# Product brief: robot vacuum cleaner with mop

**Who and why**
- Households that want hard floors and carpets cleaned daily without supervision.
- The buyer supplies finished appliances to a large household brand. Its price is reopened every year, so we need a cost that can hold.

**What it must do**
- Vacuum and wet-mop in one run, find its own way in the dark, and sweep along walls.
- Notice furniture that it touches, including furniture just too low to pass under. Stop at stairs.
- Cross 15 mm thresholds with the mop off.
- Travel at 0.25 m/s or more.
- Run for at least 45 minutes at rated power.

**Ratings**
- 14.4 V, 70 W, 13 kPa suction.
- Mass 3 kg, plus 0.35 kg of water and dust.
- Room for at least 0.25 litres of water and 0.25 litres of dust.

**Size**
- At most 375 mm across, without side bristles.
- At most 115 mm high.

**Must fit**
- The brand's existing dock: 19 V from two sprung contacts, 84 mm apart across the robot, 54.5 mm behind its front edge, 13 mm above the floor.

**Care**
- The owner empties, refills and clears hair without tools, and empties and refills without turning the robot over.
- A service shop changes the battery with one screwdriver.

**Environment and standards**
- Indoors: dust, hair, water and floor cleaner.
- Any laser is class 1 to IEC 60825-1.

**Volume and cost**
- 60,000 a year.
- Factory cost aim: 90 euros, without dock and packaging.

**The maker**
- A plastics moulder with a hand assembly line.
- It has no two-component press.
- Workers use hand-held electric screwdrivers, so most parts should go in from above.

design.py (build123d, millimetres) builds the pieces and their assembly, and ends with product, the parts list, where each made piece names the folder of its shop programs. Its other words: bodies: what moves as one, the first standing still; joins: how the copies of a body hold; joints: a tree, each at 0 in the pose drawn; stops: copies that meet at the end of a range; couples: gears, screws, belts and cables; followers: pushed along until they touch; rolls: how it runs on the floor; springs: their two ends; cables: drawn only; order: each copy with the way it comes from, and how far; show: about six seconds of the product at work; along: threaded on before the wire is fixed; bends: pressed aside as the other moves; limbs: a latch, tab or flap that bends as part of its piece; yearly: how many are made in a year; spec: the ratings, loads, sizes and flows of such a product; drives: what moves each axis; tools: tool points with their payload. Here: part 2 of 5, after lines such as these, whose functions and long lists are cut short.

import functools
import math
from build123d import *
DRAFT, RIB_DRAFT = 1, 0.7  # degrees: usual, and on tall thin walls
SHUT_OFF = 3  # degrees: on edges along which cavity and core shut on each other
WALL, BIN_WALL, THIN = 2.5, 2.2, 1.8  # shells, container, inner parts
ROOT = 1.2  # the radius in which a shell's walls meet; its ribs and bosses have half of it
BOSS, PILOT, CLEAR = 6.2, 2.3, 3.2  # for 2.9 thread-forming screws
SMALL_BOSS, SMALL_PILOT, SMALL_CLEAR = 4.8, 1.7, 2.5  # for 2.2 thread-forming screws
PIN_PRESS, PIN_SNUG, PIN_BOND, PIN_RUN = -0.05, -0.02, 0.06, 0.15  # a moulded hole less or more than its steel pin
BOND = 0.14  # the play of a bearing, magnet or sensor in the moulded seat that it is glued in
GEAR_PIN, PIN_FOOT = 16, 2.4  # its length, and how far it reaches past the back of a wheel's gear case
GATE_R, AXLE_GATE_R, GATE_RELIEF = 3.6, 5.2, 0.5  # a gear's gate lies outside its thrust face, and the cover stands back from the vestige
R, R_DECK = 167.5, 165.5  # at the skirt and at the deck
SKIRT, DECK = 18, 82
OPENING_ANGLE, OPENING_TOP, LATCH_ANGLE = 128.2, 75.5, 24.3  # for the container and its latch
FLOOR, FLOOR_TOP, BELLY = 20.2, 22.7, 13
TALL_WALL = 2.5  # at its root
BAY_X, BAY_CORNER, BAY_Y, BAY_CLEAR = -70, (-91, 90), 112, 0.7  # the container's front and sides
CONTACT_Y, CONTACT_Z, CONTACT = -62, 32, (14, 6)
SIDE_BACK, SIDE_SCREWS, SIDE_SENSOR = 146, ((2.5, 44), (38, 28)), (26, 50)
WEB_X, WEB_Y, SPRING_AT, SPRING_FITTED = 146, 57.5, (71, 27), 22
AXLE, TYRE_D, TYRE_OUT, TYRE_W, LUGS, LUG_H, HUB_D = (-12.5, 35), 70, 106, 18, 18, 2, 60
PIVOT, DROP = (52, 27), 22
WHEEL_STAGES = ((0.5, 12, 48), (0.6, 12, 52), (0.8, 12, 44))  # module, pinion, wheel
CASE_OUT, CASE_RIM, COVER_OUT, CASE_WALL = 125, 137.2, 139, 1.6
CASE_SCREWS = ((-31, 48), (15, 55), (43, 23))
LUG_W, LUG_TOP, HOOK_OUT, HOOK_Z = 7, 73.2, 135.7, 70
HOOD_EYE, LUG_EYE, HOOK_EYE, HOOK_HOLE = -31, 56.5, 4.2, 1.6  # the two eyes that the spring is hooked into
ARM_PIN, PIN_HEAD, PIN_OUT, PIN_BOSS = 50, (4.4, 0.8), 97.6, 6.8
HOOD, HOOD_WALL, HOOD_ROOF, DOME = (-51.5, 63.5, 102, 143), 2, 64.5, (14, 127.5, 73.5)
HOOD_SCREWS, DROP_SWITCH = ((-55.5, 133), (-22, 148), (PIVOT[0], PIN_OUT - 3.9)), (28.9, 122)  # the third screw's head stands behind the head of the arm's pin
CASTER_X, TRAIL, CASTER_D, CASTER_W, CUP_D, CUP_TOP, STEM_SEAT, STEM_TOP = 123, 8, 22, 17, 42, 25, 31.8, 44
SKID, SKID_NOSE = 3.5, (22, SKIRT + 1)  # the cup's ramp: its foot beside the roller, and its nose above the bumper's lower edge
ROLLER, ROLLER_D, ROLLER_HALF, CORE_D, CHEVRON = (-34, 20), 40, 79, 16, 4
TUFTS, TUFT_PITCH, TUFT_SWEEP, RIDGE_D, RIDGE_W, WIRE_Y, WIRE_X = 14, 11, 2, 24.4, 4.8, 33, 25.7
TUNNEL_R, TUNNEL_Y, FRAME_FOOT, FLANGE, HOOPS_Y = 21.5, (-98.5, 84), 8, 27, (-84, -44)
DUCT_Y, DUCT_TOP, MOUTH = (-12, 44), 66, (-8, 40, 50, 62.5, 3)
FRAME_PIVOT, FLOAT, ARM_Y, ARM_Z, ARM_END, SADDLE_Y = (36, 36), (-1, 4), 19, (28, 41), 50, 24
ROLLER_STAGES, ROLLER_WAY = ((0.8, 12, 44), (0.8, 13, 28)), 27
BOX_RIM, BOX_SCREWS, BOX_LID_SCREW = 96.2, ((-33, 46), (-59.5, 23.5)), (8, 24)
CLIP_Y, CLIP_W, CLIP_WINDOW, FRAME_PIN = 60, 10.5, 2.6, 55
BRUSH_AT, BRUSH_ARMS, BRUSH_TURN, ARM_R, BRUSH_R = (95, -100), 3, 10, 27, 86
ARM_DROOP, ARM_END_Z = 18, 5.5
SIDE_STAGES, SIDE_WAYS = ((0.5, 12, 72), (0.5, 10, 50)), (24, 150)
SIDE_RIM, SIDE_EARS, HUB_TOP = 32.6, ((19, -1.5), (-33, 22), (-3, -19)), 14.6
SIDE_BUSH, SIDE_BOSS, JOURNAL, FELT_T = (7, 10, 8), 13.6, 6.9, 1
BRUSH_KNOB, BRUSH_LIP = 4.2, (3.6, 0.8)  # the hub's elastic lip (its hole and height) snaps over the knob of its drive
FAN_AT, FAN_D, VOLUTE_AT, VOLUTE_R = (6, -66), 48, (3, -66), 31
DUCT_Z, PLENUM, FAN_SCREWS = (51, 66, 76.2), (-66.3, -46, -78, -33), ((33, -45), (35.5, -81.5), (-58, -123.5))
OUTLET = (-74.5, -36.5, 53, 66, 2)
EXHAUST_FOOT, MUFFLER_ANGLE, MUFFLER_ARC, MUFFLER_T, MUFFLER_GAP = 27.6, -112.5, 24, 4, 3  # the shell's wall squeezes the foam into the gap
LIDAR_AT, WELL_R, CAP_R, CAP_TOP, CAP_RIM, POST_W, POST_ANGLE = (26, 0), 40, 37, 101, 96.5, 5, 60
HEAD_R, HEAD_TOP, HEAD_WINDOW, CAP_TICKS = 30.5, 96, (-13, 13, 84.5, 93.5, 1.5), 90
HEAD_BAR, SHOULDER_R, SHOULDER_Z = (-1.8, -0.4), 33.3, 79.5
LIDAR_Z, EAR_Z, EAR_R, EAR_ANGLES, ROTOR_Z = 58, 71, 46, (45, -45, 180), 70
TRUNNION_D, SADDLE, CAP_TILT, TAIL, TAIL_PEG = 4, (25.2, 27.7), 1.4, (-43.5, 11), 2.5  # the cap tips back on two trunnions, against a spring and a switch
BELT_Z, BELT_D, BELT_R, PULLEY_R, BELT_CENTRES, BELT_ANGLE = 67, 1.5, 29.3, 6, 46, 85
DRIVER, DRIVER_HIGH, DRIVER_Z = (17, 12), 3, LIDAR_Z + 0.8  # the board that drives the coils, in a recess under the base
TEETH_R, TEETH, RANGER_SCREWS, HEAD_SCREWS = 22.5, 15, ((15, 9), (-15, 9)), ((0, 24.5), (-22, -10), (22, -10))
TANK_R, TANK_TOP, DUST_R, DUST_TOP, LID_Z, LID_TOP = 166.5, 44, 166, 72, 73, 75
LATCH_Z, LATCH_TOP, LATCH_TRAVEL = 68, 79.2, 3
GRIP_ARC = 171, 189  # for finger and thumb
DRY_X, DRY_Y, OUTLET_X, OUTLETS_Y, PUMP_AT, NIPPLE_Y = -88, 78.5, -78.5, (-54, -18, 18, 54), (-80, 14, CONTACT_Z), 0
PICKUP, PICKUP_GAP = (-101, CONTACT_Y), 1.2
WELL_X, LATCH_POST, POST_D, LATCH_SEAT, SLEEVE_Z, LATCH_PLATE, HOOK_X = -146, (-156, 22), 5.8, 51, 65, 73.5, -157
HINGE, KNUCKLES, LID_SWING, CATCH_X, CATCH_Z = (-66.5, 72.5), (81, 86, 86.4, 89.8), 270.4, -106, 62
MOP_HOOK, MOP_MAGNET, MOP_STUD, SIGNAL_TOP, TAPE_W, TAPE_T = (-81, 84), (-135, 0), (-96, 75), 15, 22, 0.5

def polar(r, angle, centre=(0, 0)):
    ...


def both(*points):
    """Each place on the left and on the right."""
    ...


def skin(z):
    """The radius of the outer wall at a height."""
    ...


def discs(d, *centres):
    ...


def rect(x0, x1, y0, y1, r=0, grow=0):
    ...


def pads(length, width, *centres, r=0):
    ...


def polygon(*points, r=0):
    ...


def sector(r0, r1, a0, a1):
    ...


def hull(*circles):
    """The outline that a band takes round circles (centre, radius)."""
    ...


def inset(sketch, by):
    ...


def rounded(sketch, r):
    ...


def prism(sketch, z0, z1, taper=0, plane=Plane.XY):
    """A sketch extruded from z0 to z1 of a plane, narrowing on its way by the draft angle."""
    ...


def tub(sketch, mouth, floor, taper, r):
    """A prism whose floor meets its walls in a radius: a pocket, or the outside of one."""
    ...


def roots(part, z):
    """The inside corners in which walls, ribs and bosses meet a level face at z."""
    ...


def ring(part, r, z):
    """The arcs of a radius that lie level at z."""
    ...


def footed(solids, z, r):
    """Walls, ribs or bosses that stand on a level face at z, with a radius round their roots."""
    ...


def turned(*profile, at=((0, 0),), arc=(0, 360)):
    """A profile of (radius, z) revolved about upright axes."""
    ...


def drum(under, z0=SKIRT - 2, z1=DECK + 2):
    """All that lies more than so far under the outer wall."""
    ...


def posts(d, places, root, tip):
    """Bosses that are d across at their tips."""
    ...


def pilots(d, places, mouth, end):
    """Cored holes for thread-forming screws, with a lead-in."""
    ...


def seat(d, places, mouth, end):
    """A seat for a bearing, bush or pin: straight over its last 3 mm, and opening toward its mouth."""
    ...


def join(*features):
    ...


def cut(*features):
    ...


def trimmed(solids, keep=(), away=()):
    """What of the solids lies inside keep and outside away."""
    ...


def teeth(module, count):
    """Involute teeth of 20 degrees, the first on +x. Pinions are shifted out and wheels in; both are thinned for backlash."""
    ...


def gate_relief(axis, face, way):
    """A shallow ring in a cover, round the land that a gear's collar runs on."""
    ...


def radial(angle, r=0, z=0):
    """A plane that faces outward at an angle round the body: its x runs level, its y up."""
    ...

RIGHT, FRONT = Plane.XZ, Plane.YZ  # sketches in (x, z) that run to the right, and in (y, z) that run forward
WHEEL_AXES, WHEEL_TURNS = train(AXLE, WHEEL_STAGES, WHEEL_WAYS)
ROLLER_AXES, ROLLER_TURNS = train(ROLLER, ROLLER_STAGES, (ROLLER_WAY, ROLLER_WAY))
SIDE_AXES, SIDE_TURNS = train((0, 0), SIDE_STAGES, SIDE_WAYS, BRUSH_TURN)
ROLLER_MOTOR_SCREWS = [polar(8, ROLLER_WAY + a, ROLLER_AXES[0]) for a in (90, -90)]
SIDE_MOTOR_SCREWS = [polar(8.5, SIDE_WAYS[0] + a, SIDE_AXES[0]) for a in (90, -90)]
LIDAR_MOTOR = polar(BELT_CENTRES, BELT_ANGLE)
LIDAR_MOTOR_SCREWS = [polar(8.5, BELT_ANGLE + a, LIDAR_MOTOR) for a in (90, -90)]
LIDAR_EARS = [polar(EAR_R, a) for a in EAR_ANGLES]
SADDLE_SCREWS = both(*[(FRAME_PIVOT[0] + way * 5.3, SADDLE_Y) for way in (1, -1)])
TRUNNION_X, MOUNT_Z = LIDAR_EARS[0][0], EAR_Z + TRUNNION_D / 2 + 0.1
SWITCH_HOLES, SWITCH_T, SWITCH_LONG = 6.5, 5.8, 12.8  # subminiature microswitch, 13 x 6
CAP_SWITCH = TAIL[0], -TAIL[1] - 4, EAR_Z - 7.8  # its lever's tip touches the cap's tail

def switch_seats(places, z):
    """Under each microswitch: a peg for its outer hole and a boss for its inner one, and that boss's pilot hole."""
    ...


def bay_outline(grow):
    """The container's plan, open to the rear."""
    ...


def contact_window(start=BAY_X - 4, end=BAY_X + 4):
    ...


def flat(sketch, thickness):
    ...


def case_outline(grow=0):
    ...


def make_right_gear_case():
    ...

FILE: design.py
def make_right_gear_cover():
    with BuildPart() as p:
        with BuildSketch(Plane.XY.offset(CASE_RIM)):
            add(case_outline())
        extrude(amount=COVER_OUT - CASE_RIM)
        tip = CASE_RIM - 4 + GATE_RELIEF  # the bush stands proud, as the axle gear's thrust face
        join(posts(11.2, [AXLE], CASE_RIM, tip), posts(7, [PIVOT], COVER_OUT, HOOD[3] - HOOD_WALL - 0.4), posts(4.8, WHEEL_AXES[1:3], COVER_OUT, COVER_OUT + 0.8))
        cut(seat(2.05, WHEEL_AXES[1:3], CASE_RIM, CASE_OUT - PIN_FOOT + GEAR_PIN + 0.2), gate_relief(WHEEL_AXES[2], CASE_RIM, 1))
        cut(seat(8 - 0.04, [AXLE], tip, CASE_RIM), seat(3 + PIN_RUN, [PIVOT], HOOD[3] - HOOD_WALL - 0.4, CASE_RIM))
        cut(prism(discs(SMALL_CLEAR, *CASE_SCREWS), CASE_RIM, COVER_OUT), prism(discs(4.8, *CASE_SCREWS), COVER_OUT - 0.6, COVER_OUT))
    return p.part


def mirrored(piece, plane):
    with BuildPart() as p:
        add(piece)
        mirror(about=plane, mode=Mode.REPLACE)
    return p.part


def make_left_gear_case():
    return mirrored(make_right_gear_case(), Plane.XY)


def make_left_gear_cover():
    return mirrored(make_right_gear_cover(), Plane.XY)


def pivot_holes():
    """The core pins of the hood's inner and outer boss."""
    return [prism(discs(3 + PIN_PRESS, PIVOT), start, end, 0, RIGHT) for start, end in ((0, HOOD[2] + 3), (HOOD[3] - 3, 2 * R))]


def sensor_pilots():
    return prism(discs(SMALL_PILOT, *SIDE_SCREWS), HOOD[3] - 3, SIDE_BACK + 1, 0, RIGHT)


def motor_window(start=10 - HOOD[2], end=-HOOD[2] - 4):
    return prism(rect(DOME[0] + 1.5, WHEEL_AXES[0][0] + 12.7, start, end), HOOD_ROOF - HOOD_WALL - 2, FLOOR_TOP, -RIB_DRAFT)


def eye_window():
    return prism(pads(6.6, 6.6, (HOOD_EYE, -HOOK_OUT)), HOOD_ROOF - HOOD_WALL, HOOK_Z - 1, SHUT_OFF)


def make_right_wheel_hood(sensor=True):
    """In the robot's frame. The arm's lug runs in a slot of the roof, whose ends are its two stops."""
    plan = lambda x1, out, by: rect(HOOD[0], x1, -out, -HOOD[2], 5, -by)
    under = HOOD_ROOF - HOOD_WALL
    with BuildPart() as p:
        join(tub(plan(HOOD[1], HOOD[3], 0), FLOOR_TOP, HOOD_ROOF, RIB_DRAFT, 1.5 * HOOD_WALL), tub(plan(*DOME[:2], 0), FLOOR_TOP, DOME[2], RIB_DRAFT, 1.5 * HOOD_WALL))
        fillet(roots(p.part, HOOD_ROOF), HOOD_WALL / 2)
        ears = [(x, -y) for x, y in HOOD_SCREWS]
        feet = [(max(x, HOOD[0] + 4), min(max(y, 4 - HOOD[3]), -HOOD[2] - 4)) for x, y in ears]
        join(prism(Sketch() + [hull((at, 3.8), (foot, 3.8)) for at, foot in zip(ears, feet)], FLOOR_TOP, FLOOR_TOP + 2))
        bosses = prism(rect(PIVOT[0] - PIN_BOSS / 2, PIVOT[0] + PIN_BOSS / 2, -PIN_OUT, -PIN_OUT - ARM_PIN), FLOOR_TOP, PIVOT[1] + PIN_BOSS, DRAFT)
        join(trimmed(bosses, prism(discs(PIN_BOSS + 0.3, PIVOT) + rect(0, R, 0, PIVOT[1]), 0, R, 0, RIGHT)))
        if sensor:
            join(prism(discs(SMALL_BOSS, *SIDE_SCREWS), SIDE_BACK, HOOD[3] - 1, -2 * DRAFT, RIGHT),
                 prism(discs(3, SIDE_SENSOR), SIDE_BACK + 0.9, HOOD[3] - 1, -2 * DRAFT, RIGHT))  # keeps the sensor on its pegs
        cut(tub(plan(HOOD[1], HOOD[3], HOOD_WALL), FLOOR_TOP, under, RIB_DRAFT, HOOD_WALL / 2), tub(plan(*DOME[:2], HOOD_WALL), FLOOR_TOP, DOME[2] - HOOD_WALL, RIB_DRAFT, HOOD_WALL / 2))
        cut(motor_window())
        stop = PIVOT[0] - (HOOD_ROOF - PIVOT[1]) * math.tan(math.radians(DROP))
        cut(prism(rect(stop, PIVOT[0] + LUG_W, 0.6 - CASE_OUT, -CASE_RIM - 0.6), under, HOOD_ROOF), prism(discs(CLEAR, *ears), FLOOR_TOP, FLOOR_TOP + 2), *pivot_holes(), sensor_pilots() if sensor else [])
        seats, holes = switch_seats(both(DROP_SWITCH)[1:], HOOD_ROOF)
        join(seats)
        cut(holes)
        # the spring's eye stands over a window, through which the core forms its underside
        eye = HOOD_EYE, -HOOK_OUT
        join(prism(discs(HOOK_EYE, eye) + pads(5.4, HOOK_EYE, (HOOD_EYE - 2.7, -HOOK_OUT)), HOOK_Z + 1, HOOD_ROOF, -RIB_DRAFT), prism(pads(7, 1.6, (HOOD_EYE - 8, -HOOK_OUT)), HOOD_ROOF, HOOK_Z, DRAFT))
        cut(eye_window(), prism(discs(HOOK_HOLE, eye), HOOK_Z - 1, HOOK_Z + 1))
    return p.part


def make_left_wheel_hood():
    return mirrored(make_right_wheel_hood(sensor=False), Plane.XZ)


def pinion(stage, width, shaft):
    with BuildPart() as p:
        join(prism(teeth(*stage[:2]), 0, width))
        cut(seat(shaft + PIN_PRESS, [(0, 0)], 0, 3.5), prism(discs(shaft + 0.1), 3.5, width))
    return p.part


def double_gear(driven, driving, wheel, total):
    """A wheel of one stage on z = 0 with the pinion of the next above it; it runs on a 2 mm pin."""
    module, _, count = driven
    with BuildPart() as p:
        join(prism(teeth(module, count), 0, wheel), prism(teeth(*driving[:2]), wheel, total - 0.2), prism(discs(3.8), total - 0.2, total))
        join(prism(discs(4.6), 0, -0.2))
        cut(tub(discs(module * (count - 2.5) - 3.6) - discs(max(driving[0] * (driving[1] + 3), 2 * GATE_R + 1.8)), 0, wheel - 1.6, 0, 0.8))
        cut(prism(discs(2 + PIN_RUN), -0.2, total))
    return p.part


def make_motor_pinion():
    return pinion(WHEEL_STAGES[0], 4.5, 2)


def make_first_gear():
    return double_gear(*WHEEL_STAGES[:2], 3, 7.8)


def make_second_gear():
    return double_gear(*WHEEL_STAGES[1:], 3.7, 9.8)


def make_axle_gear():
    module, _, count = WHEEL_STAGES[2]
    with BuildPart() as p:
        join(prism(teeth(module, count), 0, 5), prism(discs(8), -0.35, 5.75))
        web = discs(module * (count - 2.5) - 5) - discs(9)
        cut(tub(web, 0, 1.6, 0, 0.8), tub(web, 5, 3.4, 0, 0.8))
        join(prism(hull(((4, 0), 1.2), ((AXLE_GATE_R, 0), 1.2)), 3.4, 5))  # the gate's pad
        cut(seat(4.6 - 0.06, [(0, 0)], -0.35, 5.75))
    return p.part


HUB_BORE, HUB_SPOKES = 3.5, 5
AXLE_STEPS = ((HUB_BORE + 0.05, 108.5, 121.6), (3.96, 121.6, 127), (4.6, 127, 133), (3.96, 133, 137))  # diameter, from, to: wheel, bush, gear, bush


def axle_profile():
    points = [(d / 2, out - TYRE_OUT + lead) for k, (d, *ends) in enumerate(AXLE_STEPS) for out, lead in zip(ends, (0.3 * (k < 3), -0.3 * (k > 1)))]
    first, last = AXLE_STEPS[0], AXLE_STEPS[-1]
    return [(0, first[1] - TYRE_OUT), (first[0] / 2 - 0.3, first[1] - TYRE_OUT), *points, (last[0] / 2 - 0.3, last[2] - TYRE_OUT), (0, last[2] - TYRE_OUT)]


def make_axle():
    with BuildPart() as p:
        with BuildSketch(Plane.XZ):
            add(polygon(*axle_profile()))
        revolve(axis=Axis.Z)
    return p.part


@functools.cache
def make_wheel_hub(drilled=True):
    floor, boss = (out - TYRE_OUT for out in AXLE_STEPS[0][1:])
    hollow, spokes = discs(HUB_D - 4) - discs(8), [rect(0, HUB_D, -0.55, 0.55).moved(Rot(0, 0, k * 360 / HUB_SPOKES)) for k in range(HUB_SPOKES)]
    with BuildPart() as p:
        join(prism(discs(HUB_D), 0, TYRE_W, RIB_DRAFT))
        with PolarLocations(0, 9):  # keys for the tyre
            join(prism(rect(HUB_D / 2 - 1, HUB_D / 2 + 1, -1.2, 1.2), 0, TYRE_W - 2, DRAFT))
        cut(tub(rounded(hollow - spokes, 1.2), TYRE_W, THIN, RIB_DRAFT, THIN / 2))
        cut(prism(hollow, TYRE_W, boss - 2, RIB_DRAFT), prism(discs(9), TYRE_W, boss))
        cut(prism(discs(HUB_BORE - 0.2), boss, floor, RIB_DRAFT), seat(HUB_BORE, [(0, 0)], boss, boss - 0.8))
        if drilled:
            cut(turned((0, boss), (HUB_BORE / 2, boss), (HUB_BORE / 2, floor), (0, floor - 0.3 * HUB_BORE)))
    return p.part


def make_tyre():
    with BuildPart() as p:
        with BuildSketch():
            Circle(TYRE_D / 2)
        extrude(amount=TYRE_W)
        chamfer(p.edges().filter_by(GeomType.CIRCLE), 1)
        with PolarLocations(0, LUGS, start_angle=-90 + 180 / LUGS):
            cut(prism(polygon((TYRE_D / 2 - LUG_H, -1.7), (TYRE_D / 2 + 1, -2.6), (TYRE_D / 2 + 1, 2.6), (TYRE_D / 2 - LUG_H, 1.7)), 0, TYRE_W))
        cut(prism(discs(HUB_D - 2), 0, TYRE_W))
        cut(make_wheel_hub().solids())
    return p.part


def coil(outer, wire, length):
    return flat(discs(outer) - discs(outer - 2 * wire), length)


# A wheel spring pulls 7.5 N with its initial tension, which is 5.7 N at the tyre, and 7.4 N at rated traction.
# A wheel carries about 8 N even without mop and water, so the arms stay on their stops and the rest presses the mop.
WHEEL_SPRING = dict(wire=0.6, outer=6.5, active_coils=46, free_length=39.5, fitted_length=LUG_EYE - HOOD_EYE - HOOK_HOLE)
WHEEL_HOOKS = HOOD_EYE + HOOK_HOLE / 2, LUG_EYE - HOOK_HOLE / 2
BUMPER_SPRING = dict(wire=0.45, outer=6, active_coils=11, free_length=27, fitted_length=SPRING_FITTED)
LATCH_SPRING = dict(wire=0.6, outer=8.2, active_coils=6, free_length=19, fitted_length=SLEEVE_Z - LATCH_SEAT)
CAP_SPRING = dict(wire=0.4, outer=6, active_coils=7, free_length=15.5, fitted_length=EAR_Z - LIDAR_Z - 2)


def make_wheel_spring():
    return coil(WHEEL_SPRING["outer"], WHEEL_SPRING["wire"], WHEEL_SPRING["fitted_length"])


def make_bumper_spring():
    return coil(BUMPER_SPRING["outer"], BUMPER_SPRING["wire"], BUMPER_SPRING["fitted_length"])


def make_latch_spring():
    return coil(LATCH_SPRING["outer"], LATCH_SPRING["wire"], LATCH_SPRING["fitted_length"])


def make_cap_spring():
    return coil(CAP_SPRING["outer"], CAP_SPRING["wire"], CAP_SPRING["fitted_length"])


# ---------------------------------------------------------------- caster

def caster_holes():
    return [prism(discs(3 + PIN_PRESS, (-TRAIL, CASTER_D / 2)), side * CASTER_W / 2, side * (CUP_D + 10), 0, RIGHT) for side in (1, -1)]


def under_ramp():
    """All that lies under the slope on which the cup rides up a threshold."""
    return prism(polygon((0, SKID), (CUP_D + 10, SKID), (CUP_D + 10, SKID_NOSE[1]), SKID_NOSE), -2 * CUP_D, 2 * CUP_D, 0, RIGHT)


def make_caster_cup():
    under = CUP_TOP - THIN
    with BuildPart() as p:
        join(prism(discs(CUP_D), CUP_TOP, BELLY + 2, -DRAFT))
        fillet(p.faces().sort_by(Axis.Z)[-1].edges(), 1.5 * THIN)
        join(posts(8.4, [(0, 0)], CUP_TOP, STEM_SEAT - 0.8))
        fillet(roots(p.part, CUP_TOP), THIN / 2)
        cheeks = pads(CUP_D, 2.9, *both((0, CASTER_W / 2 + 1.8)))
        cut(tub(rounded(discs(CUP_D - 2 * THIN + 0.3) - cheeks, 1.1), BELLY + 2, under, DRAFT, THIN / 2))
        side = polygon((-TRAIL - 8, BELLY + 2), (-TRAIL - 3, SKID), (17, SKID), (17, BELLY + 2))
        join(trimmed(prism(cheeks, BELLY + 2, SKID, DRAFT), prism(side, -CUP_D, CUP_D, 0, RIGHT)))
        cut(under_ramp(), seat(4.3 - 0.08, [(0, 0)], STEM_SEAT - 0.8, CUP_TOP - 0.4), *caster_holes())
    return p.part


def make_caster_roller():
    r, half = CASTER_D / 2, CASTER_W / 2
    with BuildPart() as p:
        with BuildSketch(Plane.XZ):
            with BuildLine():
                ThreePointArc((r - 2.2, -half), (r, 0), (r - 2.2, half))
                Polyline((r - 2.2, half), (r - 3.8, half), (r - 4, 1), (3.6, 1), (3.4, half), (1.75, half), (1.58, 0),
                         (1.75, -half), (3.4, -half), (3.6, -1), (r - 4, -1), (r - 3.8, -half), (r - 2.2, -half))
            make_face()
        revolve(axis=Axis.Z)
    return p.part


STEM = [(0, CUP_TOP - 0.2), (1.85, CUP_TOP - 0.2), (2.15, CUP_TOP + 0.1), (2.15, STEM_SEAT - 0.8), (3.5, STEM_SEAT - 0.8), (3.5, STEM_SEAT), (1.98, STEM_SEAT),
        (1.98, STEM_TOP + 1.9), (1.7, STEM_TOP + 2.2), (0, STEM_TOP + 2.2)]
STEM_GROOVE = 3.2, STEM_TOP + 0.15, STEM_TOP + 0.8  # DIN 6799


def make_caster_stem():
    with BuildPart() as p:
        with BuildSketch(Plane.XZ):
            add(polygon(*STEM))
        revolve(axis=Axis.Z)
        cut(prism(discs(6) - discs(STEM_GROOVE[0]), *STEM_GROOVE[1:]))
    return p.part


# ---------------------------------------------------------------- main brush

def tunnel(r, y0, y1, lean):
    """The half pipe over the roller, with skirts that lean in or out below its axis."""
    x, z = ROLLER
    roof = trimmed(prism(discs(2 * r, ROLLER), -y1 - 1, -y0 + 1, 0, RIGHT), prism(rect(x - 2 * r, x + 2 * r, y0, y1), z, DECK, DRAFT))
    return roof + prism(rect(x - r, x + r, y0, y1), z, FRAME_FOOT, lean)


def duct(by):
    x, z = ROLLER
    rear, front = x - TUNNEL_R - THIN, x + TUNNEL_R - 2
    slope = polygon((rear - 5, z), (front + 5, z), (front + 5, 28 - 1.4 * by), (rear + 12 - 0.4 * by, DUCT_TOP - by), (rear - 5, DUCT_TOP - by))
    return trimmed(prism(rect(rear, front, *DUCT_Y, grow=-by), z, DECK, DRAFT), prism(slope, -R, R, 0, RIGHT))


def frame_holes():
    """For the slides: the duct's mouth, the gearbox's screws and the pivot."""
    mouth = prism(rect(*MOUTH), BAY_X - 30, ROLLER[0] - TUNNEL_R + 2, 0, FRONT)
    screws = prism(discs(PILOT, *BOX_SCREWS), -TUNNEL_Y[1] - 1, 9.5 - TUNNEL_Y[1], 0.6, RIGHT)
    return mouth, screws, *[prism(discs(4 + PIN_PRESS, FRAME_PIVOT), side * (ARM_Y - 3), side * (ARM_Y + 10), 0, RIGHT) for side in (1, -1)]


def under_arms():
    """The room under the frame's arms, which clear the chassis's floor."""
    x, z = ROLLER
    return prism(polygon((x + FLANGE, z - 1), (x + FLANGE, z), (x + FLANGE + 6, ARM_Z[0]), (R, ARM_Z[0]), (R, z - 1)), -R, R, 0, RIGHT)


def make_brush_frame():
    x, z = ROLLER
    y0, y1 = TUNNEL_Y
    with BuildPart() as p:
        join(tunnel(TUNNEL_R + THIN, y0 - 2, y1 + 2, DRAFT), prism(rect(x - FLANGE, x + FLANGE, y0 - 4, y1 + 4), z - THIN, z))
        for level in (z - THIN, z):
            fillet(roots(p.part, level), THIN / 2)
        ends = lambda to: prism(rect(-R, R, -R, y0), z, to, -DRAFT)
        cut(ends(DECK), ends(0))
        join(duct(0))
        for sx, sz in BOX_SCREWS:
            join(prism(rect(sx - BOSS / 2, sx + BOSS / 2, y1 - 11, y1 + 2), sz + BOSS / 2, z, -DRAFT))
        join(trimmed(prism(discs(2 * (TUNNEL_R + 2 * THIN), ROLLER), -R, R, 0, RIGHT), prism(pads(4 * FLANGE, 1.9, *[(x, y) for y in HOOPS_Y]), z, DECK, RIB_DRAFT)))
        arms = prism(pads(ARM_END - x, 2.9, *both(((ARM_END + x) / 2, ARM_Y))), z, ARM_Z[1], RIB_DRAFT)
        join(trimmed(arms, away=under_arms()))
        fillet(p.edges(Select.NEW), THIN / 2)
        bore, throat = Part() + tunnel(TUNNEL_R, y0 + THIN, y1 - 2, -DRAFT), Part() + duct(THIN)
        corners = [edge for edge in bore.edges() if abs(edge.center().Y) > ROLLER_HALF and edge.center().Z > FRAME_FOOT + 1 and abs(edge.center().Z - z) > 0.1]
        cut(bore.fillet(THIN / 2, corners).solids(), throat.fillet(THIN / 2, throat.edges().filter_by_position(Axis.Z, z + 1, DECK)).solids(), prism(rect(-R, R, y1, R), 0, DECK))
        notch = discs(23, ROLLER) + polygon((x - 11.5, z), (x + 11.5, z), (x + 11.9, 0), (x - 11.9, 0))  # for the gearbox's bearing
        cut(prism(notch, -y1 - 1, 4 - y1, 0, RIGHT), *frame_holes())
    return p.part


def box_outline(grow=0):
    module, _, count = ROLLER_STAGES[0]
    circles = [(ROLLER, 14.2), (ROLLER_AXES[1], module * count / 2 + 3.2), (ROLLER_AXES[0], 13), *[(at, 4.2) for at in (*BOX_SCREWS, BOX_LID_SCREW)]]
    return hull(*[(centre, r + grow) for centre, r in circles])


def make_brush_gear_case():
    """In (x, z, -y): it lies at the frame's left end."""
    back, floor, rim = -TUNNEL_Y[1], -TUNNEL_Y[1] - THIN, -BOX_RIM
    with BuildPart() as p:
        join(prism(box_outline(), rim, back, DRAFT), posts(22.4, [ROLLER], back, back + 4.5))
        cut(tub(rounded(box_outline(-CASE_WALL) - discs(BOSS, *BOX_SCREWS, BOX_LID_SCREW), 1.1), rim, floor, DRAFT, CASE_WALL / 2))
        cut(prism(discs(CLEAR, *BOX_SCREWS), back, rim, -RIB_DRAFT), pilots(PILOT, [BOX_LID_SCREW], rim, floor))
        cut(seat(19 + BOND, [ROLLER], floor, back + 3.5), prism(discs(16, ROLLER), back + 3.5, back + 4.5))  # bearing 6800
        cut(prism(discs(10.1, ROLLER_AXES[0]) + discs(2.8, *ROLLER_MOTOR_SCREWS) + discs(2.05, ROLLER_AXES[1]), back, floor))
    return p.part


SOCKET_OUT = TUNNEL_Y[1] + THIN + 5.5


def make_brush_gear_cover():
    with BuildPart() as p:
        with BuildSketch(Plane.XY.offset(-BOX_RIM)):
            add(box_outline())
            add(discs(CLEAR, *BOX_SCREWS, BOX_LID_SCREW), mode=Mode.SUBTRACT)
        extrude(amount=-THIN)
        end = -TUNNEL_Y[1] - GEAR_PIN - 0.1
        join(posts(5, [ROLLER_AXES[1]], -BOX_RIM - THIN, end - 0.8), posts(1.8, [polar(9, ROLLER_WAY + 180, ROLLER)], -BOX_RIM, -SOCKET_OUT - 0.4))  # the pip keeps the socket gear in
        cut(seat(2 + PIN_SNUG, [ROLLER_AXES[1]], -BOX_RIM, end), gate_relief(ROLLER_AXES[1], -BOX_RIM, -1), prism(discs(8, ROLLER_AXES[0]), -BOX_RIM, -BOX_RIM - GATE_RELIEF))
    return p.part


def make_brush_pinion():
    return pinion(ROLLER_STAGES[0], 5, 2.3)


def make_brush_idler():
    return double_gear(*ROLLER_STAGES, 3.7, 9.8)


SQUARE, SQUARE_LONG = 5.5, 6.5  # the roller's drive


def make_socket_gear():
    """Its hub runs in the bearing, and takes the roller's square."""
    module, _, count = ROLLER_STAGES[1]
    floor = SOCKET_OUT - ROLLER_HALF - SQUARE_LONG - 0.2  # takes the roller's thrust, so that its end stays off the case
    with BuildPart() as p:
        join(prism(teeth(module, count), 0, 5), prism(discs(12.4), 5, 5.8), prism(discs(10.04), 5.8, 8.8), prism(discs(10), 8.8, 11.7, DRAFT))
        cut(prism(pads(SQUARE + 0.3, SQUARE + 0.3, (0, 0), r=0.6), 11.7, floor, RIB_DRAFT), prism(discs(module * (count - 2.5) - 4), 0, 3))
    return p.part


def chevron(width, half, sweep=CHEVRON):
    """A shallow V along y."""
    left = [(sweep - 2 * sweep * abs(y) / ROLLER_HALF, y) for y in (-half, 0, half)]
    return polygon(*[(x - width / 2, y) for x, y in left], *[(x + width / 2, y) for x, y in left[::-1]])


TUFT_PLACES = [(y, 2 * TUFT_SWEEP * abs(y) / ROLLER_HALF - TUFT_SWEEP) for y in [(k - (TUFTS - 1) / 2) * TUFT_PITCH for k in range(TUFTS)]]
TUFT_ROOT, TUFT_HOLE, BLADE_ROOT, BLADE_HALF = 7.9, 2.5, 9, ROLLER_HALF - 3


def core_bore():
    return prism(discs(CORE_D - 3.6), ROLLER_HALF, 3 - ROLLER_HALF, 0.55, RIGHT)


def make_roller_core(drilled=True):
    """Its axis is y. The tufts stand in blind holes, in two solid ridges."""
    with BuildPart() as p:
        join(prism(discs(CORE_D), -ROLLER_HALF, ROLLER_HALF, 0, RIGHT))
        with Locations(Rot(0, 0, 0), Rot(0, 180, 0)):
            ridge = [solid.moved(Rot(0, 90, 0)) for solid in prism(chevron(RIDGE_W, ROLLER_HALF, TUFT_SWEEP), 0, RIDGE_D)]
            join(prism(chevron(4.4, BLADE_HALF + 1.5), 4, BLADE_ROOT + 3, DRAFT), trimmed(ridge, prism(discs(RIDGE_D), -R, R, 0, RIGHT)))
            cut(prism(chevron(1.6, BLADE_HALF), BLADE_ROOT, BLADE_ROOT + 3))
        join(prism(pads(SQUARE, SQUARE, (0, 0), r=0.8), -ROLLER_HALF, -ROLLER_HALF - SQUARE_LONG, RIB_DRAFT, RIGHT))
        cut(core_bore())
        if drilled:
            with Locations(Rot(0, 0, 0), Rot(0, 180, 0)):
                holes = turned((0, TUFT_ROOT - 0.3 * TUFT_HOLE), (TUFT_HOLE / 2, TUFT_ROOT), (TUFT_HOLE / 2, RIDGE_D), (0, RIDGE_D), at=TUFT_PLACES)
                cut([hole.moved(FRONT.location) for hole in holes])
    return p.part


def make_roller_blade():
    with BuildPart() as p:
        join(trimmed(prism(chevron(1.6 - BOND, BLADE_HALF - BOND), BLADE_ROOT, ROLLER_D), prism(discs(ROLLER_D), -R, R, 0, RIGHT)))
        cut(prism(pads(ROLLER_D, 2.4, *both((0, WIRE_Y))), 14.5, ROLLER_D))  # for the guard's wires
    return p.part


def make_roller_plug():
    """Closes the core's idle end; z points into the core."""
    with BuildPart() as p:
        join(prism(discs(RIDGE_D), -1.5, 0), prism(discs(CORE_D - 3.7), 0, 5, DRAFT))
        cut(prism(discs(CORE_D - 6.9), 0, 5, -DRAFT))
        join(posts(6.4, [(0, 0)], 0, 8))
        cut(seat(3 + PIN_PRESS, [(0, 0)], -1.5, 6.5))
    return p.part


CAP_OUT = ROLLER_HALF + 1.8, ROLLER_HALF + 10  # from and to


def make_roller_cap():
    """In (x, z, out) about the roller's axis. It fills the tunnel, and stands on the guard."""
    section = lambda r: (discs(2 * r) & rect(-r, r, 0, r)) + rect(-r, r, FRAME_FOOT - ROLLER[1] + 0.1 + TUNNEL_R - 0.15 - r, 0)
    with BuildPart() as p:
        join(prism(section(TUNNEL_R - 0.15), CAP_OUT[0], CAP_OUT[0] + 5, DRAFT))
        cut(prism(section(TUNNEL_R - 1.75), CAP_OUT[0] + THIN, CAP_OUT[0] + 5, -DRAFT))
        join(posts(9.4, [(0, 0)], CAP_OUT[0] + THIN, CAP_OUT[1]))
        cut(seat(6 - 0.04, [(0, 0)], CAP_OUT[0], CAP_OUT[0] + 4), prism(discs(4), CAP_OUT[0] + 4, CAP_OUT[1], DRAFT))
    return p.part


GUARD_HALF, WIRE_Z, WIRE_D = FLANGE + 1.6, 4.6, 1.2
WIRE_LEGS = both((ROLLER[0] + WIRE_X, WIRE_Y), (ROLLER[0] - WIRE_X, WIRE_Y))


def clip(at, width, root, catch, gap, barb, ramp):
    """A snap arm that stands on z = root with its face on x = 0. Its barb points to -x, and grips an edge at x = -gap, z = catch with a ramp that lets go."""
    tip = catch + barb * math.tan(math.radians(ramp))
    profile = polygon((0, root), (1.4, root), (1.1, tip + 2.8), (0.2, tip + 2.8), (-gap - barb, tip + 0.4), (-gap - barb, tip), (-gap, catch), (0.1 - gap, catch - 1))
    solids = trimmed(prism(profile, -width, width, 0, RIGHT), prism(pads(10, width, (0, 0)), root, tip + 4, SHUT_OFF))
    return [solid.moved(at) for solid in solids]


def clip_windows(places, width, deep=CLIP_WINDOW):
    """Through these the mould reaches the barbs."""
    return Sketch() + [rect(-deep, 0, -width / 2 - 0.3, width / 2 + 0.3).moved(at) for at in places]


GUARD_CLIP = CLIP_W, FRAME_FOOT, ROLLER[1] + 0.05, 0.2, 0.6, 45
GUARD_CLIPS = [Pos(ROLLER[0] + way * (FLANGE + 0.2), side * CLIP_Y) * Rot(0, 0, 90 - 90 * way) for way in (1, -1) for side in (1, -1)]


def make_brush_guard():
    x, z = ROLLER
    under = FRAME_FOOT - THIN
    with BuildPart() as p:
        with BuildSketch(Plane.XY.offset(under)):
            add(rect(x - GUARD_HALF, x + GUARD_HALF, TUNNEL_Y[0], TUNNEL_Y[1] - 0.5, 2))
            add(rect(x - 18, x + 18, -ROLLER_HALF - 2.6, ROLLER_HALF + 1.2, 1), mode=Mode.SUBTRACT)  # clears the roller's ends over all its float
            add(clip_windows(GUARD_CLIPS, CLIP_W), mode=Mode.SUBTRACT)
        extrude(amount=THIN)
        join(*[clip(at, *GUARD_CLIP) for at in GUARD_CLIPS], posts(3.6, WIRE_LEGS, FRAME_FOOT, FRAME_FOOT + 4))
        cut(prism(discs(WIRE_D + PIN_BOND, *WIRE_LEGS), under, FRAME_FOOT + 4))
        back = -CAP_OUT[1] - 0.2  # keeps the roller in its socket
        join(prism(rect(x - 6, x + 6, back - 2, back) + rect(x - 0.9, x + 0.9, TUNNEL_Y[0] + THIN + 0.1, back - 1), FRAME_FOOT, z - 1, DRAFT))
        join(prism(pads(4, 1.6, *[(x + way * 18, TUNNEL_Y[1] - 2.9) for way in (1, -1)]), FRAME_FOOT, FRAME_FOOT + 2.5))
        join(prism(rect(x - GUARD_HALF, x - GUARD_HALF + 1.4, -ROLLER_HALF, ROLLER_HALF), under, under - 3, DRAFT))  # carries the squeegee
    return p.part


WIRE_BEND, WIRE_RISE = 1.5, 7


def make_guard_wire():
    with BuildPart() as p:
        with BuildLine(Plane.XZ) as path:
            FilletPolyline((-WIRE_X, WIRE_RISE), (-WIRE_X, 0), (WIRE_X, 0), (WIRE_X, WIRE_RISE), radius=WIRE_BEND)
        with BuildSketch(Plane.XY.offset(WIRE_RISE)):
            with Locations((-WIRE_X, 0)):
                Circle(WIRE_D / 2)
        sweep(path=path.wire())
    return p.part


def make_squeegee():
    return flat(rect(-ROLLER_HALF, ROLLER_HALF, 0.3, FRAME_FOOT - 0.3, 0.5), 1)


def make_pivot_clamp():
    ends = [(x - FRAME_PIVOT[0], 0) for x, _ in SADDLE_SCREWS[::2]]
    return flat(hull(*[(at, 3.3) for at in ends]) - discs(CLEAR, *ends), 2)


BELLOWS_FLANGE, BELLOWS_FOLD, BELLOWS_LONG = 3, 8.5, 10.2  # how far its ends and its fold reach beyond the mouth


def make_bellows():
    """In (y, z, forward), from its foot on the duct. One flange is glued to the duct and the other to the bay's wall; the fold between them takes up the frame's float."""
    middle, lip = -BELLOWS_LONG / 2, 1.1
    slope = math.degrees(math.atan((BELLOWS_FOLD - BELLOWS_FLANGE) / (-middle - lip)))
    gap = lambda z: ROLLER[0] - TUNNEL_R - THIN - BAY_X - BAY_CLEAR - TALL_WALL + (z - ROLLER[1]) * math.tan(math.radians(DRAFT)) + (z - FLOOR_TOP) * math.tan(math.radians(RIB_DRAFT))
    flange = rect(*MOUTH, grow=BELLOWS_FLANGE)
    with BuildPart() as p:
        for end, way in ((0, -1), (-BELLOWS_LONG, 1)):
            join(prism(flange, end, end + way * lip), prism(flange, end + way * lip, middle, -slope))
        for end, way in ((0, -1), (-BELLOWS_LONG, 1)):
            cut(prism(rect(*MOUTH, grow=BELLOWS_FLANGE - 1.5), end + way * lip, middle, -slope))
        join(trimmed(prism(flange, -BELLOWS_LONG, -BELLOWS_LONG - 2), prism(polygon((0, 0), (DECK, 0), (DECK, -gap(DECK)), (0, -gap(0))), -R, R, 0, FRONT)))
        cut(prism(rect(*MOUTH), 0, -BELLOWS_LONG - 2))
    return p.part


# ---------------------------------------------------------------- side brush, about its own axis

def side_outline(grow=0):
    (module, _, large), (_, _, small) = SIDE_STAGES
    return hull(((0, 0), module * small / 2 + 2.8 + grow), (SIDE_AXES[1], module * large / 2 + 2.7 + grow), (SIDE_AXES[0], 12.8 + grow))


def side_flange():
    return side_outline() + [hull((at, 3.6), ((0.6 * at[0] - 3, 0.6 * at[1] + 3), 3.6)) for at in SIDE_EARS] - discs(CLEAR, *SIDE_EARS)


SIDE_FLOOR, SIDE_PIN = FLOOR_TOP + CASE_WALL, FLOOR + 1.1
SIDE_SEAT = SIDE_FLOOR + 0.2 - SIDE_BUSH[2]  # the bush stands a little proud, as the gear's thrust face


def make_side_gear_case():
    with BuildPart() as p:
        join(tub(side_outline(), SIDE_RIM - THIN, FLOOR_TOP, DRAFT, 1.5 * CASE_WALL), prism(side_flange(), SIDE_RIM, SIDE_RIM - THIN))
        join(posts(SIDE_BOSS, [(0, 0)], FLOOR_TOP, HUB_TOP + FELT_T + 0.1), posts(4.9, [SIDE_AXES[1]], FLOOR_TOP, SIDE_PIN - 1))
        cut(tub(side_outline(-CASE_WALL), SIDE_RIM, SIDE_FLOOR, DRAFT, CASE_WALL / 2), prism(discs(2 + PIN_SNUG, SIDE_AXES[1]), SIDE_FLOOR, SIDE_PIN))
        cut(seat(SIDE_BUSH[1] - 0.08, [(0, 0)], SIDE_FLOOR, SIDE_SEAT), prism(discs(SIDE_BUSH[0] + 1), SIDE_SEAT, HUB_TOP))
    return p.part


def make_side_gear_lid():
    with BuildPart() as p:
        with BuildSketch(Plane.XY.offset(SIDE_RIM)):
            add(side_flange())
            add(discs(6.1, SIDE_AXES[0]) + discs(2.2, *SIDE_MOTOR_SCREWS), mode=Mode.SUBTRACT)
        extrude(amount=THIN)
        join(posts(4.8, [SIDE_AXES[1]], SIDE_RIM + THIN, SIDE_PIN + GEAR_PIN + 1.2))
        cut(seat(2.05, [SIDE_AXES[1]], SIDE_RIM, SIDE_PIN + GEAR_PIN + 0.2), gate_relief(SIDE_AXES[1], SIDE_RIM, 1))
    return p.part


def make_side_idler():
    return double_gear(*SIDE_STAGES, 3, 7.8)

def make_side_output():
    module, _, count = SIDE_STAGES[1]
    low, land, tip = SIDE_FLOOR + 0.3, SIDE_FLOOR - 2.5, HUB_TOP - 5  # the journal is straight next to the gear
    catch, knob = tip - BRUSH_LIP[1] - 0.05, BRUSH_KNOB / 2
    with BuildPart() as p:
        join(prism(teeth(module, count), low, low + 4), prism(discs(JOURNAL), low, land), prism(discs(JOURNAL), land, HUB_TOP, 0.6), prism(pads(5, 5, (0, 0), r=1), HUB_TOP, tip, DRAFT))
        # the knob's upper flank is ramped, so that the hub lets go when it is pulled
        join(turned((0, tip + 0.5), (knob - 0.4, tip + 0.5), (knob - 0.4, catch + 0.17), (knob, catch - 0.52), (knob, catch - 0.75), (1.2, tip - 2.8), (0, tip - 2.8)))
        cut(prism(discs(3.6), low + 4, tip + 1.4, DRAFT), prism(discs(module * (count - 2.5) - 3.6) - discs(7.4), low + 4, low + THIN))
    return p.part


def make_felt_seal():
    return flat(discs(SIDE_BOSS) - discs(JOURNAL - 0.4), FELT_T)


ARM_END_AT, TUFT_D, TUFT_DEEP = Pos(ARM_R, 0, ARM_END_Z) * Rot(0, ARM_DROOP, 0), 3, 8  # +x runs on along the tuft


def arm_side(over=2.5):
    """An arm as it droops, seen from its side."""
    rise = lambda r: ARM_END_Z + (ARM_R - r) * math.tan(math.radians(ARM_DROOP))
    return prism(polygon((5, rise(5) - 2.5), (ARM_R + 3, rise(ARM_R + 3) - 2.5), (ARM_R + 3, rise(ARM_R + 3) + over), (5, rise(5) + over)), -5, 5, 0, RIGHT)


def make_brush_hub(drilled=True):
    low = HUB_TOP - 8.4
    with BuildPart() as p:
        join(turned((0, low), (7.5, low), (9.5, low + 3.4), (9, HUB_TOP), (0, HUB_TOP)))
        with PolarLocations(0, BRUSH_ARMS):
            plan = rect(6, ARM_R - 9, -2.2, 2.2) + rect(ARM_R - 10, ARM_R, -3.2, 3.2, 1)
            join(trimmed(prism(plan, 2, HUB_TOP, DRAFT), arm_side()))
        cut(prism(pads(5.1, 5.1, (0, 0), r=0.9), HUB_TOP, HUB_TOP - 5, DRAFT), prism(discs(BRUSH_LIP[0]), low, HUB_TOP - 5), prism(discs(5), low, HUB_TOP - 5 - BRUSH_LIP[1]))
        cut(prism(discs(12.6) - discs(8.6), low, HUB_TOP - 2.5, DRAFT))
        if drilled:
            with PolarLocations(0, BRUSH_ARMS):
                cut([hole.moved(ARM_END_AT) for hole in prism(discs(TUFT_D), 1, -TUFT_DEEP, 0, FRONT)])
    return p.part


# ---------------------------------------------------------------- fan duct

EXHAUST = ((VOLUTE_AT[0], -79), (VOLUTE_AT[0], -97), (-20, -100.5), (-48, -100.5), (-53, -104), (-60, -119), (-63.7, -122), (-81.5, -122), (-81.5, -108), (PLENUM[0], -91.8), (PLENUM[0], -79))
EXHAUST_WELL = ((-63.7, -112), (-63.7, -128), (-49.5, -144.3), (-32, -144.3), (-34, -170), (-101, -143), (-81.5, -128), (-81.5, -112))  # behind the vent, and open toward it
MOUTH_UNDER = WALL + MUFFLER_GAP
MUFFLER_R, MUFFLER_HIGH = skin((EXHAUST_FOOT + DUCT_Z[1]) / 2) - MOUTH_UNDER, DUCT_Z[1] + THIN - EXHAUST_FOOT


def duct_outline():
    return discs(2 * VOLUTE_R, VOLUTE_AT) + polygon(*EXHAUST) + polygon(*EXHAUST_WELL) + rect(*PLENUM[:2], PLENUM[2] - 2, PLENUM[3])


def duct_flange():
    feet = VOLUTE_AT, VOLUTE_AT, (-60, -112)
    return duct_outline() + [hull((at, 3.8), (((3 * at[0] + x) / 4, (3 * at[1] + y) / 4 + 3 * (x < 0)), 3.8)) for at, (x, y) in zip(FAN_SCREWS, feet)] - discs(CLEAR, *FAN_SCREWS)


def inlet_outline(grow=0):
    return hull(((PLENUM[0] + 3, PLENUM[3] - 3), 3 + grow), ((PLENUM[0] + 3, PLENUM[2] + 3), 3 + grow), (FAN_AT, 19 + grow))


def fan_intake():
    """The notch by which the chamber opens toward the filter."""
    return prism(rect(PLENUM[0] - 3, PLENUM[0] + 4, *OUTLET[:2]), DUCT_Z[1], DUCT_Z[0] + THIN, SHUT_OFF)


def make_fan_volute():
    """Volute, exhaust channel with its well behind the vent, and the chamber behind the filter."""
    low, top, _ = DUCT_Z
    well = polygon(*EXHAUST_WELL)
    with BuildPart() as p:
        join(prism(duct_outline(), top - 2, low, DRAFT), prism(well, top - 2, EXHAUST_FOOT, DRAFT), prism(duct_flange(), top, top - 2), posts(35, [FAN_AT], low, low - 3))
        channel = inset(discs(2 * VOLUTE_R, VOLUTE_AT) + polygon(*EXHAUST) + well, THIN)
        for plan, floor in ((rounded(channel, 1.6), low), (rounded(inset(well, THIN), 1.6), EXHAUST_FOOT), (rect(*PLENUM, 3, -THIN), low)):
            cut(tub(plan, top, floor + THIN, DRAFT, THIN / 2))
        cut(fan_intake(), prism(discs(32, FAN_AT), low + THIN, low - 3, DRAFT))
        add(drum(MOUTH_UNDER), mode=Mode.INTERSECT)
    return p.part


def make_fan_plate():
    """Closes the volute and the well, and leads the air over it to the fan's eye."""
    _, under, top = DUCT_Z
    with BuildPart() as p:
        with BuildSketch(Plane.XY.offset(under)) as plate:
            add(duct_flange() + inlet_outline())
            add(discs(26, FAN_AT) + rect(PLENUM[0] + 2.2, PLENUM[1] - 2, PLENUM[2] + 2.2, PLENUM[3] - 6, 2), mode=Mode.SUBTRACT)
        extrude(amount=THIN)
        join(trimmed(footed(prism(inlet_outline() - inlet_outline(-2), under + THIN, top, DRAFT), under + THIN, THIN / 2), prism(plate.sketch_local, under, DECK)))
        add(drum(MOUTH_UNDER), mode=Mode.INTERSECT)
    return p.part


def make_inlet_cover():
    top = DUCT_Z[2]
    with BuildPart() as p:
        join(prism(inlet_outline(), top, top + THIN), prism(inlet_outline(-2) - inset(inlet_outline(), 3.2), top, top - 1.2))
    return p.part


def make_fan_mount():
    """A rubber collar that is squeezed by a fifth between the fan's motor and the volute."""
    low = DUCT_Z[0]
    with BuildPart() as p:
        join(turned((14.85, low - 3), (16, low - 3), (16.1, low + THIN), (20, low + THIN), (20, low + THIN + 1), (14.85, low + THIN + 1)))
    return p.part


def make_muffler():
    """Covers the well's mouth and seals it to the shell, so that all the air leaves through it and the vent."""
    return flat(sector(MUFFLER_R, MUFFLER_R + MUFFLER_T, -MUFFLER_ARC, 0), MUFFLER_HIGH)


def make_fan_seal():
    return flat(discs(40) - discs(28), 2)


FILTER_SEAL = 5.5  # squeezed by 30 % between the duct and the container


def make_filter_seal():
    return flat(rect(*OUTLET, grow=3.5) - rect(*OUTLET), FILTER_SEAL)


# ---------------------------------------------------------------- lidar, about its own axis

def cap_windows():
    """The three openings between the posts, right, front and left, each as its slide draws it."""
    inner, outer, half = CAP_R - WALL - 0.5, CAP_R + 0.5, POST_W / 2
    groove = turned((inner, DECK + 0.5), (outer, DECK), (3 * CAP_R, DECK - 1.5), (3 * CAP_R, CAP_RIM + 1.5), (outer, CAP_RIM), (inner, CAP_RIM - 0.5))
    post = rect(-half - 1.2, half + 1.2, DECK - 3, CAP_RIM + 3) - [rect(side * half, side * 3 * half, DECK + 0.5, CAP_RIM - 0.5, 1.5) for side in (1, -1)]
    return trimmed(groove, away=[solid for a in (POST_ANGLE, -POST_ANGLE, 180) for solid in prism(post, inner - 2, 4 * CAP_R, 0, radial(a))]).sort_by(Axis.Y)


def make_turret_cap():
    with BuildPart() as p:
        join(prism(discs(2 * CAP_R), CAP_TOP, EAR_Z, -RIB_DRAFT))
        fillet(p.faces().sort_by(Axis.Z)[-1].edges(), 1)
        # two trunnions on webs, and two tails: one for the spring, with its peg, and one for the switch
        webs = Sketch() + [rect(TRUNNION_X - 7, TRUNNION_X + 2.4, side * 10, side * (SADDLE[0] - 0.4)) for side in (1, -1)]
        join(prism(webs + [hull((at, 4), ((0.7 * at[0], at[1]), 4)) for at in both(TAIL)], EAR_Z, EAR_Z + WALL), posts(4.4, [TAIL], EAR_Z, EAR_Z - TAIL_PEG))
        join(*[prism(discs(TRUNNION_D, (TRUNNION_X, EAR_Z)), side * (SADDLE[0] - 6), side * (SADDLE[1] - 0.2), 0, RIGHT) for side in (1, -1)])
        cut(tub(discs(2 * (CAP_R - WALL) + 0.7), EAR_Z, CAP_TOP - WALL, RIB_DRAFT, ROOT), prism(discs(2 * CAP_R - 4), CAP_TOP - 0.3, CAP_TOP))
        cut(cap_windows())
        with PolarLocations(0, CAP_TICKS):
            cut(prism(rect(CAP_R - 6.5, CAP_R - 2.6, -0.4, 0.4), CAP_TOP - 0.55, CAP_TOP))
    return p.part


BEARING_Z = LIDAR_Z + 3  # bearing 6804


def make_lidar_base():
    top = LIDAR_Z + 2
    with BuildPart() as p:
        with BuildSketch(Plane.XY.offset(LIDAR_Z)):
            add(hull(((0, 0), HEAD_R + 2.5), (LIDAR_MOTOR, 13)) + [hull((at, 5), ((0.5 * at[0], 0.5 * at[1]), 8)) for at in LIDAR_EARS])
            add([hull((at, 6), ((0.5 * at[0], 0.5 * at[1]), 8)) for at in (*both((TRUNNION_X, SADDLE[0] + 1)), TAIL)])
            add(rect(TAIL[0] - 5, -HEAD_R / 2, CAP_SWITCH[1] - 9, TAIL[1], 2))
            add(discs(6.1, LIDAR_MOTOR) + discs(2.2, *LIDAR_MOTOR_SCREWS), mode=Mode.SUBTRACT)
        extrude(amount=2)
        join(posts(35.6, [(0, 0)], top, BEARING_Z + 7))
        fillet(roots(p.part, top), 1)
        join(posts(9.4, LIDAR_EARS, top, MOUNT_Z))
        # for the cap: two saddles, the spring's peg, which is also the lower stop, and the pocket of the switch
        between = lambda half, y0, y1: Sketch() + [rect(TRUNNION_X - half, TRUNNION_X + half, side * y0, side * y1) for side in (1, -1)]
        join(prism(between(4, SADDLE[0], SADDLE[1] + 2.5), MOUNT_Z, top, -RIB_DRAFT))
        cut(prism(between(TRUNNION_D / 2 + 0.08, SADDLE[0] - 1, SADDLE[1]), EAR_Z - TRUNNION_D / 2 - 0.05, MOUNT_Z, -RIB_DRAFT))
        join(posts(4.4, [TAIL], top, EAR_Z - TAIL_PEG - (TRUNNION_X - TAIL[0] + 2.2) * math.sin(math.radians(CAP_TILT))))
        *pocket, level = CAP_SWITCH
        join(prism(pads(SWITCH_T + 3, SWITCH_LONG + 3, pocket, r=1), top, level + 1.5, DRAFT))
        cut(prism(pads(SWITCH_T + BOND, SWITCH_LONG + BOND, pocket), level - 1.5, level + 1.5), prism(pads(3, SWITCH_LONG - 0.8, pocket), level - 1.5, LIDAR_Z, -DRAFT))
        cut(prism(discs(6.2, *LIDAR_EARS), MOUNT_Z - 2, LIDAR_Z, -RIB_DRAFT), prism(discs(CLEAR, *LIDAR_EARS), MOUNT_Z - 2, MOUNT_Z))
        cut(seat(32 + BOND, [(0, 0)], BEARING_Z + 7, BEARING_Z), prism(discs(28), BEARING_Z, top))
        pitch = 360 / TEETH  # the first tooth is half as wide: the index
        join(prism(Sketch() + [sector(TEETH_R - 0.65, TEETH_R + 0.65, k * pitch, k * pitch + (pitch / 2 if k else pitch / 4)) for k in range(TEETH)], top, ROTOR_Z - 3.5, DRAFT))
        join(prism(discs(6.92), top, top + 3))  # carries the fixed coil
        cut(prism(discs(4), LIDAR_Z, top + 3, DRAFT), prism(pads(DRIVER[0] + 0.4, DRIVER[1] + 0.4, (0, 0), r=1.2), DRIVER_Z, LIDAR_Z, -SHUT_OFF))
    return p.part


def groove(r):
    """The vee of a pulley whose belt runs on the radius r."""
    floor = r - BELT_D / 2
    return turned((floor, BELT_Z - 0.45), (r + 2, BELT_Z - 2), (r + 2, BELT_Z + 2), (floor, BELT_Z + 0.45))


FORK_AT = 0, -TEETH_R


def make_lidar_rotor():
    top = ROTOR_Z + 2
    with BuildPart() as p:
        join(turned((8.2, BEARING_Z + 0.5), (9.6, BEARING_Z + 0.5), (9.88, BEARING_Z + 0.9), (10 - BOND / 2, BEARING_Z + 4), (10 - BOND / 2, BEARING_Z + 7), (11.6, BEARING_Z + 7), (11.8, ROTOR_Z),
                    (26.9, ROTOR_Z), (27, BELT_Z - 2.6), (HEAD_R - 0.1, BELT_Z - 2.6), (HEAD_R, top), (HEAD_R - 2, top), (HEAD_R - 2, top + 1), (HEAD_R - 3.2, top + 1),
                    (HEAD_R - 3.2, top), (6, top), (6, ROTOR_Z), (8, ROTOR_Z)))
        fillet(ring(p.part, 26.9, ROTOR_Z) + ring(p.part, 11.8, ROTOR_Z), 1)
        cut(groove(BELT_R), prism(discs(4.6, *HEAD_SCREWS), ROTOR_Z, ROTOR_Z - 1))
        join(posts(SMALL_BOSS, RANGER_SCREWS, top, top + 5))
        cut(pilots(SMALL_PILOT, RANGER_SCREWS, top + 5, ROTOR_Z + 1), prism(discs(SMALL_CLEAR, *HEAD_SCREWS) + pads(4, 7, FORK_AT), ROTOR_Z - 0.5, top))
    return p.part


def head_window():
    return prism(rect(*HEAD_WINDOW) - rect(*HEAD_BAR, 0, CAP_TOP), HEAD_R - 8, 2 * HEAD_R, -0.6, RIGHT)


def make_lidar_hood():
    low = ROTOR_Z + 2
    with BuildPart() as p:
        join(prism(discs(2 * HEAD_R), SHOULDER_Z, HEAD_TOP, RIB_DRAFT))
        fillet(p.faces().sort_by(Axis.Z)[-1].edges(), 1)
        join(prism(discs(2 * HEAD_R), SHOULDER_Z, low, RIB_DRAFT), prism(discs(2 * SHOULDER_R), SHOULDER_Z, SHOULDER_Z + 1.5), prism(discs(2 * HEAD_R + 1.4), SHOULDER_Z, DECK + 0.3))
        cut(tub(discs(2 * HEAD_R - 3.6), low, HEAD_TOP - THIN, RIB_DRAFT, THIN / 2), head_window())
        join(posts(4.4, HEAD_SCREWS, HEAD_TOP - THIN, low))
        cut(pilots(SMALL_PILOT, HEAD_SCREWS, low, low + 12))
    return p.part


def make_lidar_pulley():
    with BuildPart() as p:
        join(turned((0, BELT_Z - 6), (2.6, BELT_Z - 6), (2.7, BELT_Z - 2.4), (PULLEY_R + 1.1, BELT_Z - 2.4), (PULLEY_R + 1.2, BELT_Z), (PULLEY_R + 1.1, BELT_Z + 2.4),
                    (PULLEY_R - 2, BELT_Z + 2.4), (PULLEY_R - 2.1, BELT_Z + 0.6), (0, BELT_Z + 0.6)))
        cut(groove(PULLEY_R), seat(2 + PIN_PRESS, [(0, 0)], BELT_Z - 6, BELT_Z - 0.9))
    return p.part


# ---------------------------------------------------------------- container

def bin_outline(r, by=0):
    return discs(2 * (r - by)) & bay_outline(-by)


def wings(r):
    """They carry the container's wall on round the rim, to the top shell's."""
    return sector(r - 2.1, r, OPENING_ANGLE + 0.6, OPENING_ANGLE + 12) + sector(r - 2.1, r, 348 - OPENING_ANGLE, 359.4 - OPENING_ANGLE)


TANK_FLOOR, DUST_FLOOR = SKIRT + BIN_WALL, TANK_TOP + BIN_WALL
BIN_CORNER = 1.5  # the radius of upright inside corners at the rim; the draft takes 0.3 off it at the floor
GUTTER = OUTLET_X - 2.2, OUTLET_X + 2.2, OUTLETS_Y[0] - 2.5, OUTLETS_Y[-1] + 2.5, 1.5
GUTTER_TOP = TANK_FLOOR + 3


TUBE_SEAT = 3.6  # squeezes the 4 mm tube watertight


def tube_pin():
    """The core pin that reaches through the window of the contacts to form the suction tube's seat in the partition."""
    at = CONTACT_Y, CONTACT_Z
    return prism(discs(TUBE_SEAT, at), DRY_X - 3, DRY_X + 1, 0, FRONT) + prism(discs(4.6, at), DRY_X + 1, BAY_X, -DRAFT, FRONT)


def tank_rooms(by=0):
    """At the tank's rim: the water's room, the pump's dry room ahead of a partition, and beside that the two rooms over the slots of the mop's hooks."""
    walls = rect(DRY_X - 1.8, DRY_X - 0.3, -R, R, grow=by) + [rect(DRY_X - 1, 0, side * (DRY_Y + 0.3), side * (DRY_Y + 1.7), grow=by) for side in (1, -1)]
    return rounded(bin_outline(TANK_R, BIN_WALL + by) - walls, BIN_CORNER)


def make_water_tank():
    with BuildPart() as p:
        join(prism(bin_outline(TANK_R) + wings(TANK_R), TANK_TOP, SKIRT, RIB_DRAFT))
        cut(turned((TANK_R - 0.9, SKIRT), (R, SKIRT), (R, SKIRT + 2), (TANK_R - 0.85, SKIRT + 2)))  # rebate along the lower edge
        join(turned((TANK_R - 1, SKIRT), (TANK_R + 1, SKIRT), (TANK_R + 1.2, SKIRT + 2), (TANK_R + 1, SKIRT + 9), (TANK_R - 1, SKIRT + 13), arc=GRIP_ARC))  # finger grip
        # its rooms, the gutter over the outlets, and the mop's magnet and catches
        cut(tub(tank_rooms(), TANK_TOP, TANK_FLOOR, RIB_DRAFT, BIN_WALL / 2))
        join(prism(rect(*GUTTER, grow=1.4) - rect(*GUTTER), TANK_FLOOR, GUTTER_TOP), posts(9.4, [MOP_MAGNET], TANK_FLOOR, SKIRT + 4.8))
        fillet(roots(p.part, TANK_FLOOR), 0.7)
        cut(tube_pin(), contact_window(), seat(6 + BOND, [MOP_MAGNET], SKIRT, SKIRT + 3))
        # a socket holds the suction tube's end down; its slit is the strainer
        socket = TANK_FLOOR + 4.2
        join(posts(7, [PICKUP], TANK_FLOOR, socket))
        cut(seat(TUBE_SEAT, [PICKUP], socket, TANK_FLOOR + PICKUP_GAP), prism(discs(2.4, PICKUP), TANK_FLOOR, socket), prism(pads(9, 1, PICKUP), TANK_FLOOR, socket, -RIB_DRAFT))
        hooks = Sketch() + [rect(MOP_HOOK[0] - 4.3, MOP_HOOK[0] + 4.3, side * (MOP_HOOK[1] - 2.6), side * (MOP_HOOK[1] + 0.2)) for side in (1, -1)]
        cut(prism(discs(1.2, *[(OUTLET_X, y) for y in OUTLETS_Y]) + hooks, SKIRT, TANK_FLOOR + 1))
    return p.part


def make_gutter_cover():
    """Closes the gutter, and carries the pump."""
    x, y, z = PUMP_AT
    top, nipple = GUTTER_TOP + 1.3, [(x + 3, NIPPLE_Y)]
    with BuildPart() as p:
        join(prism(rect(x - 7.2, x + 7, GUTTER[2] - 1.4, GUTTER[3] + 1.4, 1.5), GUTTER_TOP, top), prism(rect(*GUTTER, grow=-0.1), GUTTER_TOP, GUTTER_TOP - 0.8))
        join(trimmed(prism(pads(14, 1.6, (x, y + 6), (x, y + 26)), top, z - 2, DRAFT), away=prism(discs(13.06, (x, z)), -R, R, 0, RIGHT)), posts(6.2, nipple, top, top + 3))
        cut(prism(discs(2, *nipple), GUTTER_TOP - 0.8, top), seat(TUBE_SEAT, nipple, top + 3, top))
    return p.part


def dust_windows():
    return [solid for window in (MOUTH, OUTLET) for solid in prism(rect(*window), BAY_X - 2.8, BAY_X + 30, 0, FRONT)]


PIN_GRIP = 1.9  # at the far end of the hole that a 2 mm grooved pin is driven into


def hinge_holes(d):
    return [prism(discs(d, HINGE), side * (KNUCKLES[0] - 1), side * (BAY_Y + 40), -0.55, RIGHT) for side in (1, -1)]


def latch_gap(out=R + 2):
    return prism(sector(DUST_R - 3, out, 179.7 - LATCH_ANGLE, 180.3 + LATCH_ANGLE), LATCH_Z - LATCH_TRAVEL, LID_TOP, -SHUT_OFF)
